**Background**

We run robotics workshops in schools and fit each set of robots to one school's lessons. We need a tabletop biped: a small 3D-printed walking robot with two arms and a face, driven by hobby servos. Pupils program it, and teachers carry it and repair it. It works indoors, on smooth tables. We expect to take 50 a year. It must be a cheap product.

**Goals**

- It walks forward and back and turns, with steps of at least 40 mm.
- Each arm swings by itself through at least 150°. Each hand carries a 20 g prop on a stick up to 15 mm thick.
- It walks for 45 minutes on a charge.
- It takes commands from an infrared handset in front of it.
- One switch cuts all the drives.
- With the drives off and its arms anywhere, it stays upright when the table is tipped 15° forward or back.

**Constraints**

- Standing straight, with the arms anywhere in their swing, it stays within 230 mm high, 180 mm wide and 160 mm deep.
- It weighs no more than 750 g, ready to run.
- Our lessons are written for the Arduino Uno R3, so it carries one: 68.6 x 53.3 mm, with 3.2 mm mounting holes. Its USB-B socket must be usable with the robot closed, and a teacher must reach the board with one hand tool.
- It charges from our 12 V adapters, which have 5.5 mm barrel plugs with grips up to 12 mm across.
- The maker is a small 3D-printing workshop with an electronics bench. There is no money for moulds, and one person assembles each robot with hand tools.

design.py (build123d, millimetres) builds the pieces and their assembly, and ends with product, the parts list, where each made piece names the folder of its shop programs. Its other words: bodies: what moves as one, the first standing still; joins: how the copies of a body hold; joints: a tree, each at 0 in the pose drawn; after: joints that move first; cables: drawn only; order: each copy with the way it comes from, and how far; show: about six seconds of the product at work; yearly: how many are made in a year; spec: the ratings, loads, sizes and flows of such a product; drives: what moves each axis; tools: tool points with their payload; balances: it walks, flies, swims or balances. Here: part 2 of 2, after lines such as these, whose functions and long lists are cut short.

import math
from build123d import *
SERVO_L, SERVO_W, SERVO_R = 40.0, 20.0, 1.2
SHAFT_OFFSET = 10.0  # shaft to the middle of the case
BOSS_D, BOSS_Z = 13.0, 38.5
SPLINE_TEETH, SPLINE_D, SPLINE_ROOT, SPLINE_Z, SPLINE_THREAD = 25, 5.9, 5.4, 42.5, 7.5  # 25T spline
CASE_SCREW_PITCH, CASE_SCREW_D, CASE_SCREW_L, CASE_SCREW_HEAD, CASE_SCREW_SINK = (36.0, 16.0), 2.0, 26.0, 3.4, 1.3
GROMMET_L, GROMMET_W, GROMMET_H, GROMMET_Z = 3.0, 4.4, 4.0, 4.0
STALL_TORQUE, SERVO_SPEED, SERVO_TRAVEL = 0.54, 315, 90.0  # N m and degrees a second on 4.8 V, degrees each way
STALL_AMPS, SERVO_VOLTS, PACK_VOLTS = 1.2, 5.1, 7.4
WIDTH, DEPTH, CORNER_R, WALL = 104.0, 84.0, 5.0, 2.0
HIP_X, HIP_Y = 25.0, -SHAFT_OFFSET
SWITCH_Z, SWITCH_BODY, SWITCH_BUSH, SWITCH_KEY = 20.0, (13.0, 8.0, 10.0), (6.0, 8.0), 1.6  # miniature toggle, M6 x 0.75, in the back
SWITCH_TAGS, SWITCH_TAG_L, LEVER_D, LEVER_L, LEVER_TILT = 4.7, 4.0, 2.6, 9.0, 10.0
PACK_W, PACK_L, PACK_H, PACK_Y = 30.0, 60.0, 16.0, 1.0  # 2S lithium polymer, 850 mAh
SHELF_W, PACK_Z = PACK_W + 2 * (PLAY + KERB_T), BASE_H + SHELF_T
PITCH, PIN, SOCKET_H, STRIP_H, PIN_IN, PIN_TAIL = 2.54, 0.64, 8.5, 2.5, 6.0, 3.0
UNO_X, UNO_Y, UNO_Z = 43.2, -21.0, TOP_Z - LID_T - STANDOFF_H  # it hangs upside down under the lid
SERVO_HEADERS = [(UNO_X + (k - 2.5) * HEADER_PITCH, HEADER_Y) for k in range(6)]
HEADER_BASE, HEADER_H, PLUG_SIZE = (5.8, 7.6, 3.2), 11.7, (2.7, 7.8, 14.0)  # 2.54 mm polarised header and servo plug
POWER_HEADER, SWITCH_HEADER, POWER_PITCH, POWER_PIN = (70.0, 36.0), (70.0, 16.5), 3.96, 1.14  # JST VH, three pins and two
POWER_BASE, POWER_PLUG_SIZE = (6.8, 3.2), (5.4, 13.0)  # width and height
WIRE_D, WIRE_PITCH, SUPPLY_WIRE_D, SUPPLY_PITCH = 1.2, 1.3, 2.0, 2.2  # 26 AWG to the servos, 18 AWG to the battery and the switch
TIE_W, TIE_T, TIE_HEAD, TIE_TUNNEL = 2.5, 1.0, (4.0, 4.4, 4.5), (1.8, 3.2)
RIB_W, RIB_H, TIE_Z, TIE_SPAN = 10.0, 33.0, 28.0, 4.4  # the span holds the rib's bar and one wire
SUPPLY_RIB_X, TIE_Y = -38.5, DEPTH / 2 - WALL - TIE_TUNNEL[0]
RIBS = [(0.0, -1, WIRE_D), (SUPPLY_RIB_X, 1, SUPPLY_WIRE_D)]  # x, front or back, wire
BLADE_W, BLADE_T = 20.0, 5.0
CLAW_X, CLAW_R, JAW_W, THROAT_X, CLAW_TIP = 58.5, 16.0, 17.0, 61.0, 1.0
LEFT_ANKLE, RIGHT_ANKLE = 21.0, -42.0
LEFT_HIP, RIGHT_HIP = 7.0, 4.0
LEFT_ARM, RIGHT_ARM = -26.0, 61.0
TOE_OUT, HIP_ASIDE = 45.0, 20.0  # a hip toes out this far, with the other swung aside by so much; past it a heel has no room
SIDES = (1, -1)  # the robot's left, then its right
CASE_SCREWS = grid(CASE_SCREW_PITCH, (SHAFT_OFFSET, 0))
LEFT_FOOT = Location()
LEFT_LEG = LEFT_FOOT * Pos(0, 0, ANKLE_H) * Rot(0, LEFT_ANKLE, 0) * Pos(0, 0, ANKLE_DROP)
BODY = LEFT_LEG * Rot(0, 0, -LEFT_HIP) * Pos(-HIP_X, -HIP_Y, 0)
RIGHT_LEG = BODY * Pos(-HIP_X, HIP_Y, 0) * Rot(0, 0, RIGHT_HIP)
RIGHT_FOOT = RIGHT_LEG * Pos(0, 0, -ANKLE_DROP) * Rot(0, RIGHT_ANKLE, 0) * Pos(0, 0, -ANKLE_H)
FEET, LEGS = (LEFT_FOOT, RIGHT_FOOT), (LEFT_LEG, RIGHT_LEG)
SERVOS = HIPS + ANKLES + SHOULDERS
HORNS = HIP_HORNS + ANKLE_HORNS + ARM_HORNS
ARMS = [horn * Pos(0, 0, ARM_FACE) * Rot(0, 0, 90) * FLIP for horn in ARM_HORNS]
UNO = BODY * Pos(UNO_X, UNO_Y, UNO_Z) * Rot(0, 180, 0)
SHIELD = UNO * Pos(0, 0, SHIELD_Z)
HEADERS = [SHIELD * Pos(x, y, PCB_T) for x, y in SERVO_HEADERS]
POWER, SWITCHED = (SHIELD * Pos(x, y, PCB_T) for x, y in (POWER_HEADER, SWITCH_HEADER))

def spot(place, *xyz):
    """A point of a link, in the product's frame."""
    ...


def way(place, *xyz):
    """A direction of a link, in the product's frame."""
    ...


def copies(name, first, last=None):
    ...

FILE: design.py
def printed(folder, finish):
    return {"folder": folder, "material": "PLA", "finish": finish}


def thread(male, d, pitch, z0, z1, x=0, y=0):
    return {"male": male, "d": d, "pitch": pitch, "from": [x, y, z0], "to": [x, y, z1]}


GREY, LID_GREY, BLACK, ORANGE = "#8d97a1 plastic", "#7b7f84 plastic", "#1d1d20 plastic", "#ee4a22 plastic"
SERVO = f"standard hobby servo 40 x 20 x 36.5, SG-5010 class, ball-raced output, 4.8 to 6 V, {STALL_AMPS} A, {STALL_TORQUE} N m"
PIECES = {
    "Base": printed("base", GREY),
    "Spacer": printed("spacer", GREY),
    "Head": printed("head", GREY),
    "Lid": printed("lid", LID_GREY),
    "Leg": printed("leg", BLACK),
    "Left foot": printed("left_foot", ORANGE),
    "Right foot": printed("right_foot", ORANGE),
    "Left shoe": printed("left_shoe", GREY),
    "Right shoe": printed("right_shoe", GREY),
    "Arm": printed("arm", GREY),
    "Servo yoke": printed("servo_yoke", GREY),
    "Servo shield": {"folder": "servo_shield", "material": "FR4", "finish": "green"},
    "Servo case": {"bought": SERVO, "finish": "#26262a plastic", "material": "ABS", "grams": 39.2, "threads": [thread(False, CASE_SCREW_D, 0.4, CASE_SCREW_SINK, CASE_SCREW_SINK + CASE_SCREW_L + 1, x, y) for x, y in CASE_SCREWS]},
    "Servo output": {"bought": SERVO, "finish": "white plastic", "material": "PA6", "grams": 1.4, "threads": [thread(False, 3, 0.5, SPLINE_Z, SPLINE_Z - SPLINE_THREAD)]},
    "Servo case screw": {"bought": "pan head case screw M2 x 26", "finish": "zinc steel", "material": "mild steel S235", "grams": 0.6, "threads": [thread(True, CASE_SCREW_D, 0.4, 0, -CASE_SCREW_L)]},
    "Horn": {"bought": "short two-arm servo horn, 15 x 11, 25T spline", "finish": "black plastic", "material": "PA6", "grams": 0.8},
    "Horn screw": {"bought": "TAPPING 2.2x6.5"},
    "Leg screw": {"bought": "ISO4762 M3x12", "finish": "stainless steel"},
    "Arm screw": {"bought": "ISO4762 M3x18", "finish": "stainless steel"},
    "Hip servo screw": {"bought": "TAPPING 2.9x9.5"},
    "Ankle servo screw": {"bought": "TAPPING 2.9x16"},
    "Shoulder servo screw": {"bought": "TAPPING 2.2x13"},
    "Pivot sleeve": {"bought": "round brass spacer 4.5 x 3.1 x 8", "finish": "brass", "material": "brass C360", "grams": 0.5},
    "Pivot screw": {"bought": "ISO4762 M3x12", "finish": "stainless steel"},  # bought with a nylon locking patch, as are the tier and lid screws
    "Insert": {"bought": "INSERT M3x5"},
    "Tier screw": {"bought": "ISO4762 M3x40", "finish": "stainless steel"},
    "Lid screw": {"bought": "ISO4762 M3x8", "finish": "stainless steel"},
    "Controller": {"bought": "Arduino Uno R3 controller board, 5 V 0.25 W", "finish": "#0f6f8c plastic", "material": "FR4", "grams": 25},
    "Controller screw": {"bought": "TAPPING 2.2x6.5"},
    "Shield screw": {"bought": "TAPPING 2.2x6.5"},
    "Six-pin strip": {"bought": "pin header 1 x 6, 2.54 mm", "finish": "black plastic", "grams": 0.4},
    "Eight-pin strip": {"bought": "pin header 1 x 8, 2.54 mm", "finish": "black plastic", "grams": 0.5},
    "Ten-pin strip": {"bought": "pin header 1 x 10, 2.54 mm", "finish": "black plastic", "grams": 0.6},
    "Servo header": {"bought": "polarised header KK 254, 3 pins, 4 A", "finish": "white plastic", "grams": 0.4},
    "Servo plug": {"bought": "keyed servo plug, 3 pins, 2.54 mm, 3 A", "finish": "black plastic", "grams": 0.5},
    "Power header": {"bought": "JST VH header B3P-VH, 10 A", "finish": "white plastic", "grams": 0.8},
    "Power plug": {"bought": "JST VH plug VHR-3N, 10 A", "finish": "white plastic", "grams": 1.1},
    "Switch header": {"bought": "JST VH header B2P-VH, 10 A", "finish": "white plastic", "grams": 0.6},
    "Switch plug": {"bought": "JST VH plug VHR-2N, 10 A", "finish": "white plastic", "grams": 0.8},
    "Stop switch": {"bought": "miniature toggle switch, on-off, 6 A at 28 V DC", "finish": "chrome", "grams": 4, "threads": [thread(True, SWITCH_BUSH[0], 0.75, 0, SWITCH_BUSH[1])]},
    "Switch nut": {"bought": "ISO4035 M6x0.75"},
    "Battery": {"bought": f"lithium polymer battery pack 2S {PACK_VOLTS} V 850 mAh 25C, with protection board (15 A), balancer and 10k thermistor", "finish": "#22304a plastic", "grams": 54},
    "Battery strap": {"bought": "hook-and-loop strap 12 x 150", "finish": "black fabric", "material": "fabric", "grams": 1},
    "Hand band": {"bought": "rubber band 15 x 1.5", "finish": "black plastic", "grams": 0.1},
    "Cable tie": {"bought": "cable tie 2.5 x 100", "finish": "black plastic", "material": "PA6", "grams": 0.1},
}


# Servos 1 and 2 are the hips, 3 and 4 the ankles, 5 and 6 the shoulders, the left one first
def housing(k):
    return [f"Servo case-{k}", *copies("Servo case screw", 4 * k - 3, 4 * k)]


def turning(k):
    return [f"Servo output-{k}", f"Horn-{k}", *copies("Horn screw", 2 * k - 1, 2 * k)]


NAMES = ("left", "right")
STRIPS = ["Six-pin strip-1", *copies("Eight-pin strip", 1, 2), "Ten-pin strip-1"]
SOCKETS = [*copies("Servo header", 1, 6), "Power header-1", "Switch header-1"]
PLUGS = [*copies("Servo plug", 1, 6), "Power plug-1", "Switch plug-1"]
TIES = copies("Cable tie", 1, len(RIBS))
BODIES = {"body": ["Base-1", "Spacer-1", "Head-1", "Lid-1"]}
for k, name in enumerate(NAMES, 1):
    BODIES[f"{name} leg"] = [f"Leg-{k}", *turning(k), *turning(k + 2), f"Leg screw-{k}", f"Leg screw-{k + 2}"]
    BODIES[f"{name} foot"] = [f"{name.title()} foot-1", f"{name.title()} shoe-1", *housing(k + 2), *copies("Ankle servo screw", 4 * k - 3, 4 * k),
                              f"Insert-{k}", f"Pivot sleeve-{k}", f"Pivot screw-{k}"]
    BODIES[f"{name} arm"] = [f"Arm-{k}", *turning(k + 4), f"Arm screw-{k}", f"Hand band-{k}"]

# Joint: the link that carries it, the link that it moves, its axis, where it stands and the controller's limits; in the servos' order
AXES = {
    "left hip": ("body", "left leg", way(BODY, 0, 0, 1), LEFT_HIP, (-SERVO_TRAVEL, TOE_OUT)),
    "right hip": ("body", "right leg", way(BODY, 0, 0, 1), RIGHT_HIP, (-TOE_OUT, SERVO_TRAVEL)),
    "left ankle": ("left leg", "left foot", way(LEFT_LEG, 0, -1, 0), LEFT_ANKLE, (-SERVO_TRAVEL, SERVO_TRAVEL)),
    "right ankle": ("right leg", "right foot", way(RIGHT_LEG, 0, 1, 0), RIGHT_ANKLE, (-SERVO_TRAVEL, SERVO_TRAVEL)),
    "left shoulder": ("body", "left arm", way(BODY, -1, 0, 0), LEFT_ARM, (-SERVO_TRAVEL, SERVO_TRAVEL)),
    "right shoulder": ("body", "right arm", way(BODY, -1, 0, 0), RIGHT_ARM, (-SERVO_TRAVEL, SERVO_TRAVEL)),
}
POSED = {name: axis[3] for name, axis in AXES.items()}
# Where the other leg joints must stand before one runs through its whole range, in degrees from their middles
GIVE_WAY = {
    "left hip": {"right hip": HIP_ASIDE, "left ankle": 0, "right ankle": 0},
    "right hip": {"left hip": -HIP_ASIDE, "left ankle": 0, "right ankle": 0},
    "left ankle": {"left hip": 0, "right hip": 0, "right ankle": 0},
    "right ankle": {"left hip": 0, "right hip": 0, "left ankle": 0},
}


def stance(seconds, *angles):
    return {"move": {name: angle - posed for (name, posed), angle in zip(POSED.items(), angles)}, "seconds": seconds}


def put(names, place, direction, travel):
    return {"put": names, "from": way(place, *direction), "travel": travel}


def threaded_in(names, *moves):
    """A way in of several straight moves in the body's directions, from the place outward."""
    return {"put": names, "path": [[Vector(move).length * v for v in way(BODY, *move)] for move in moves]}


def horn_steps(link, k):
    return [{"put": [link]}, put([f"Horn-{k}"], HORNS[k - 1], (0, 0, -1), 10), put(turning(k)[2:], HORNS[k - 1], (0, 0, 1), 15)]


# A servo tester holds each servo at its middle while its horn goes on: legs on their zero marks, soles square to the legs, arms level with the seams.
# Turned end for end, a horn shifts by half of its 25 teeth's pitch, so 3.6 degrees at most are left for the program's trim.
ORDER = [
    # The servos are bought closed: these first steps are their maker's
    *({"group": f"servo {k}", "steps": [{"put": [f"Servo case-{k}", f"Servo output-{k}"]}, put(housing(k)[1:], place, (0, 0, -1), 30)]} for k, place in enumerate(SERVOS, 1)),
    {"put": ["Base-1"]},
    put(copies("Insert", 3, 6), BODY, (0, 0, 1), 10),
    threaded_in(["Stop switch-1"], (0, -22, 0), (0, 0, 40)),
    put(["Switch nut-1"], BODY, (0, 1, 0), 25),
    {"put": TIES[1:], "in_place": "tied"},
    *(put([f"@servo {k}"], BODY, (0, 0, 1), 60) for k in (1, 2)),
    put(copies("Hip servo screw", 1, 8), BODY, (0, 0, 1), 50),
]
for k, name in enumerate(NAMES, 1):
    ORDER += [
        {"group": f"{name} leg", "steps": horn_steps(f"Leg-{k}", k)},
        put([f"@{name} leg"], BODY, (0, 0, -1), 15),
        put([f"Leg screw-{k}"], BODY, (0, 0, -1), 70),
    ]
for k, (name, foot, leg) in enumerate(zip(NAMES, FEET, LEGS), 1):
    ORDER += [
        {"group": f"{name} foot", "steps": [
            {"put": [f"{name.title()} foot-1"]},
            put([f"Insert-{k}"], foot, (0, -1, 0), 15),
            put([f"@servo {k + 2}"], foot, (0, 0, 1), 30),
            put([f"{name.title()} shoe-1"], foot, (0, 1, 0), 55),
            put(copies("Ankle servo screw", 4 * k - 3, 4 * k), foot, (0, 1, 0), 30),
            put([f"Horn-{k + 2}"], foot, (0, 1, 0), 20)]},
        put([f"@{name} foot"], leg, (0, 0, -1), 60),
        put([*turning(k + 2)[2:], f"Leg screw-{k + 2}"], leg, (0, 1, 0), 20),
        put([f"Pivot sleeve-{k}"], leg, (0, -1, 0), 15),
        put([f"Pivot screw-{k}"], leg, (0, -1, 0), 20),
    ]
ORDER += [
    # The ankle leads come up through the slot, and are tied 10 mm under the rim of the base while it is open
    {"put": TIES[:1], "in_place": "tied"},
    {"group": "spacer", "steps": [
        {"put": ["Spacer-1"]},
        *(step for k, side in enumerate(SIDES, 1) for step in (
            threaded_in([f"@servo {k + 4}"], (-side * 15, 0, 0), (0, 0, 40)),
            put([f"Servo yoke-{k}"], BODY, (0, 0, 1), 35),
            put(copies("Shoulder servo screw", 4 * k - 3, 4 * k), BODY, (side, 0, 0), 20))),
        put(["Battery-1"], BODY, (0, 0, 1), 35),
        {"put": ["Battery strap-1"], "in_place": "tied"}]},
    put(["@spacer"], BODY, (0, 0, 1), 20),
    {"group": "head", "steps": [{"put": ["Head-1"]}, put(copies("Insert", 7, 10), BODY, (0, 0, 1), 10)]},
    put(["@head"], BODY, (0, 0, 1), 20),
    put(copies("Tier screw", 1, 4), BODY, (0, 0, 1), 90),
]
for k, (name, side) in enumerate(zip(NAMES, SIDES), 1):
    ORDER += [
        {"group": f"{name} arm", "steps": [*horn_steps(f"Arm-{k}", k + 4), {"put": [f"Hand band-{k}"], "in_place": "tied"}]},
        put([f"@{name} arm"], BODY, (side, 0, 0), 15),
        put([f"Arm screw-{k}"], BODY, (side, 0, 0), 25),
    ]
ORDER += [
    {"group": "shield", "steps": [{"put": ["Servo shield-1"]}, put(STRIPS, SHIELD, (0, 0, -1), 10), put(SOCKETS, SHIELD, (0, 0, 1), 10)]},
    {"group": "lid", "steps": [
        {"put": ["Lid-1"]},
        put(["Controller-1"], UNO, (0, 0, 1), 10),
        put(copies("Controller screw", 1, 3), UNO, (0, 0, 1), 20),
        put(["@shield"], UNO, (0, 0, 1), 15),
        put(copies("Shield screw", 1, 3), UNO, (0, 0, 1), 20),
        # The robot lies on its back, and the lid on the bench at its head, sockets up. Every lead reaches that far; the battery's goes on last
        put(PLUGS, UNO, (0, 0, 1), 15)]},
    put(["@lid"], BODY, (0, 0, 1), 50),
    put(copies("Lid screw", 1, 4), BODY, (0, 0, 1), 15),
]

# ---- Leads
BROWN, RED, YELLOW, WHITE = "#3a2218 plastic", "#c0281e plastic", "#e8a81c plastic", "white plastic"  # ground, supply, signal, thermistor
PLACES = {"body": BODY, "left leg": LEFT_LEG, "right leg": RIGHT_LEG, "left foot": LEFT_FOOT, "right foot": RIGHT_FOOT}
X, Y, Z = Vector(1, 0, 0), Vector(0, 1, 0), Vector(0, 0, 1)
LANES = [UNO_X - x for x, y in SERVO_HEADERS]  # each servo's lead is folded under its own header
FOLD_Z, FOLD_R, FOLD_FRONT, FOLD_BACK = PACK_Z + PACK_H + 2.5, 3.8, -13.0, 12.0
RISER_Y = TIE_SPAN - TIE_Y - WIRE_D / 2


def on(link, at, along):
    """A point of a wire, given in the link's own coordinates and returned in the product's frame."""
    return [link, spot(PLACES[link], *at), way(PLACES[link], *along)]


def beside(route, apart):
    """One wire of a flat lead. Each point of the route: link, place, direction, and the way across the lead."""
    return [on(link, Vector(at) + across.normalized() * apart, along) for link, at, along, across in route]


def into_plug(header, y, seat, height):
    """The end of a wire, in the plug that stands on a header."""
    return [["body", spot(header, 0, y, seat + z), way(BODY, *Z)] for z in (height, PIN_IN)]


def fold(x):
    """Spare lead, folded over the battery: enough for the lid to lie on the bench with its plugs in."""
    low, middle, high = (FOLD_Z + 2 * FOLD_R * k for k in range(3))
    return [("body", (x, y, z), along, X) for y, z, along in (
        (FOLD_FRONT, low, Y), (FOLD_BACK, low, Y), (FOLD_BACK + FOLD_R, low + FOLD_R, Z), (FOLD_BACK, middle, -Y),
        (FOLD_FRONT, middle, -Y), (FOLD_FRONT - FOLD_R, middle + FOLD_R, Z), (FOLD_FRONT, high, Y), (FOLD_BACK - 2, high, Y))]


def lead(k, link, across, header, route):
    """Three wires from the grommet of servo k, on link, along a route and through their fold to a header's plug."""
    servo, grommet = SERVOS[k - 1], SHAFT_OFFSET - SERVO_L / 2 - GROMMET_L
    return [{"d": WIRE_D, "finish": colour, "through": [
        [link, spot(servo, grommet, across * n * WIRE_PITCH, GROMMET_Z), way(servo, -1, 0, 0)],
        *beside(route + fold(LANES[header]), n * WIRE_PITCH),
        *into_plug(HEADERS[header], n * PITCH, HEADER_BASE[2], PLUG_SIZE[2]),
    ]} for n, colour in zip((-1, 0, 1), (BROWN, RED, YELLOW))]


def riser(x, across):
    """Up through the shelf's window, and over the battery's front end."""
    return [("body", (x, RISER_Y, PACK_Z), Z, across), ("body", (x, RISER_Y, FOLD_Z - 7), Z, X), ("body", (x, RISER_Y + 7, FOLD_Z), Y, X)]


def from_hip(side, x):
    return [("body", (side * 19.5, -28.5, 32), -side * X, Y), *riser(x, Y)]


def bight(x, lane):
    """Spare lead between the slot and the front tie: hip and ankle can draw 35 mm of it."""
    return [("body", (x, HIP_Y, 18), Z, X), ("body", (x, -15, 23), -Y, X), ("body", (x, -20, 18), -Z, X), ("body", (x, -27, 6), -Y, X),
            ("body", (x, RISER_Y, 14), Z, X), ("body", (x, RISER_Y, TIE_Z + TIE_W), Z, X), *riser(lane, X)]


SWITCH_TAG_Y, TIED_Y = DEPTH / 2 - WALL - SWITCH_BODY[2] - SWITCH_TAG_L, TIE_Y - TIE_SPAN + SUPPLY_WIRE_D / 2
# The wires of the switch and the battery have their spare length above the shoulder servos
SWITCH_ROUTE = [("body", at, along, across) for at, along, across in (
    ((-7, 19, SWITCH_Z), -X, Z), ((-15, 26, SWITCH_Z - 1), Y - X, Z), ((-29, 29, 17), -X, Z), ((SUPPLY_RIB_X, TIED_Y, TIE_Z - TIE_W), Z, X),
    ((SUPPLY_RIB_X, TIED_Y, 86), Z, X), ((-40, 27.5, 93), -Y, X), ((-41, 20, 84), -Z, X), ((-42, 10, 72), -Y, X),
    ((-42, -20, 72), -Y, X), ((-34.5, -27.5, 72), X, Y), ((-27, -20, 72), Y, -X), ((-27, -14, 72), Y, -X))]
PACK_ROUTE = [("body", at, along, across) for at, along, across in (
    ((4, PACK_Y + PACK_L / 2, PACK_Z + PACK_H / 2), Y, X), ((4, 37.5, 54.5), Z, X), ((4, 35, 61), Z - Y, X), ((14, 27, 68), X, Y), ((30, 27, 68), X, Y), ((36.5, 27, 74.5), Z, Y),
    ((30, 27, 81), -X, Y), ((8, 27, 79), -X - 0.3 * Z, Y), ((-15, 27, 66.5), -X, Y), ((-26.8, 18, 73), Z - 0.6 * Y, Y))]
CABLES = [
    *lead(5, "body", 1, 0, [("body", (27, -28.5, 60), (0.4, 0, 1), Y), ("body", (34, -27, 78), Z, Y - X), ("body", (26, -25, 87), -X, -Z), ("body", (LANES[0], -27, 77), -Z, -Y + X),
                            ("body", (LANES[0], -27, 66), -Z, X)]),
    *lead(1, "body", -1, 1, from_hip(1, LANES[1])),
    # Between the feet the ankle leads lie flat, ahead of the shoes, and they enter the floor on the line of the hip axes
    *lead(3, "left foot", -1, 2, [("left foot", (-19.5, -6.5, 24), Z, Y), ("left leg", (-19.5, -2, -28), (0, 0.1, 1), X + Y),
                                  ("body", (3, HIP_Y, -2), Z, X), *bight(2.5, LANES[2])]),
    *lead(4, "right foot", 1, 3, [("right foot", (18, -6.3, 20.5), (0.5, 0, 1), Y - 0.6 * X + 0.3 * Z), ("right leg", (15.5, -6.5, -37), Z, Y), ("right leg", (7, -4, -22), Z, Y),
                                  ("right leg", (14, 0, -11), (1, 0, 0.8), Y), ("body", (-5.5, HIP_Y, -5), (1, 0, 0.6), Y), ("body", (-2.5, HIP_Y, 3), Z, X + Y), *bight(-2.5, LANES[3])]),
    *lead(2, "body", 1, 4, from_hip(-1, LANES[4])),
    *lead(6, "body", -1, 5, [("body", (-20, -28, 54), X + 0.2 * Z, Z), ("body", (-15.8, -22, 58.5), Y + 0.3 * Z, X + Z)]),
    *({"d": d, "finish": colour, "through": [*beside(PACK_ROUTE, n * SUPPLY_PITCH), *into_plug(POWER, n * POWER_PITCH, POWER_BASE[1], POWER_PLUG_SIZE[1])]}
      for n, d, colour in ((-1, SUPPLY_WIRE_D, RED), (0, WIRE_D, WHITE), (1, SUPPLY_WIRE_D, BLACK))),
    *({"d": SUPPLY_WIRE_D, "finish": RED, "through": [on("body", (0, SWITCH_TAG_Y, SWITCH_Z + n * SWITCH_TAGS), -Y), *beside(SWITCH_ROUTE, n * SUPPLY_PITCH),
                                                     *into_plug(SWITCHED, n * POWER_PITCH, POWER_BASE[1], POWER_PLUG_SIZE[1])]} for n in (-0.5, 0.5)),
]

product = {
    "name": "Biped servo robot",
    "yearly": 50,
    "pieces": PIECES,
    "bodies": BODIES,
    "joins": [
        # The inserts are knurled and melted in
        *([f"Insert-{k}", f"{name.title()} foot-1", "press"] for k, name in enumerate(NAMES, 1)),
        *([insert, "Base-1", "press"] for insert in copies("Insert", 3, 6)),
        *([insert, "Head-1", "press"] for insert in copies("Insert", 7, 10)),
        *([part, "Servo shield-1", "solder"] for part in STRIPS + SOCKETS),
        # Pins and plugs are held by spring contacts, and pull off by hand
        *([strip, "Controller-1", "press"] for strip in STRIPS),
        *([plug, socket, "press"] for plug, socket in zip(PLUGS, SOCKETS)),
        *(["Battery strap-1", held, "tie"] for held in ("Battery-1", "Spacer-1")),
        *([tie, "Base-1", "tie"] for tie in TIES),
        *([f"Hand band-{k}", f"Arm-{k}", "tie"] for k in (1, 2)),
    ],
    # The soles stand 14 apart, so the program limits the hips as a pair: their toe-out, summed, stays under 25 degrees at a mean swing of up to 20,
    # and under 20 at a mean swing of 30, the gait's most. The legs pass at 4.9 mm in a stride, and at 3.4 in a turn of 30 and 10.
    # It limits the ankles with them. In strides and turns, with the hips up to 20 apart, one sole's outer edge goes up by 30 at most, and the other's down by 20.
    # That edge goes down to 45 with the hips within 10 of their middles and 5 of each other. Both edges go the same way only with the hips at their middles;
    # with the hips over 20 apart, both soles stay level.
    "joints": [{"name": name, "type": "hinge", "on": carrier, "moves": link, "at": spot(servo, 0, 0, BOSS_Z), "axis": axis, "range": [limit - posed for limit in limits],
                **({"after": {other: angle - POSED[other] for other, angle in GIVE_WAY[name].items()}} if name in GIVE_WAY else {})}
               for (name, (carrier, link, axis, posed, limits)), servo in zip(AXES.items(), SERVOS)],
    # One ankle carries the robot and its battery with 0.17 N m upright and 0.15 at 30 degrees of lean; with acceleration a step peaks at 0.19, 70 % of the rating.
    "drives": [{"joint": name, "by": [f"Servo case-{k}", f"Servo output-{k}"], "rated": STALL_TORQUE / 2, "peak": STALL_TORQUE, "speed": SERVO_SPEED, "brake": False} for k, name in enumerate(AXES, 1)],
    "tools": [{"on": f"Arm-{k}", "at": spot(place, THROAT_X, 0, BLADE_T / 2), "payload_kg": 0.02} for k, place in enumerate(ARMS, 1)],
    "balances": True,
    # Battery rail, 7.4 V, 5.8 A with six servos stalled: Battery > Power plug J1 > 6.3 A fuse > Switch plug J8 > Stop switch, which cuts all drives. Walking takes about 6 W, for an hour.
    # Two servo rails, 5.1 V 5 A: a buck converter for the left three headers and one for the right. Each header has a resettable fuse that trips at 2.2 A, under its plug's 3 A.
    # Logic rail, 5 V 50 mA: from the switch through a 0.5 A resettable fuse and a diode to the Controller's VIN and its regulator, or from its USB socket, which can't feed the servos.
    # Charging, 8.4 V 0.4 A: 12 V adapter > the Controller's jack, the only inlet, and its reverse diode > charger on the shield, which reads the pack's thermistor > Battery.
    # Each servo holds its own driver and potentiometer, and has no brake. Its lead carries ground, 5.1 V and pulses:
    # left shoulder J2 (D11), left hip J3 (D10), left ankle J4 (D9), right ankle J5 (D6), right hip J6 (D5), right shoulder J7 (D3).
    # On the shield: an infrared receiver behind the right eye (A2), the pack's level (A3), and a spare I2C header.
    "cables": CABLES,
    "order": ORDER,
    "show": [
        stance(0.6, 0, 0, 21, -15, 0, 0),
        stance(0.8, 30, 30, 21, -15, 50, -50),
        stance(0.6, 30, 30, 8, -14, 50, -50),
        stance(0.5, 10, 10, 30, -10, 10, -10),
        stance(0.9, -30, -30, 21, -15, -50, 50),
        stance(0.6, -30, -30, 8, -14, -50, 50),
        stance(0.7, 7, 4, 21, -20, 80, 80),
        stance(0.6, 7, 4, 21, -30, 30, 20),
        stance(0.7, *POSED.values()),
    ],
    "spec": {"grams": 620, "volts": PACK_VOLTS, "watts": 40, "loads": [{"joint": name, "newton_metres": STALL_TORQUE} for name in AXES]},
}
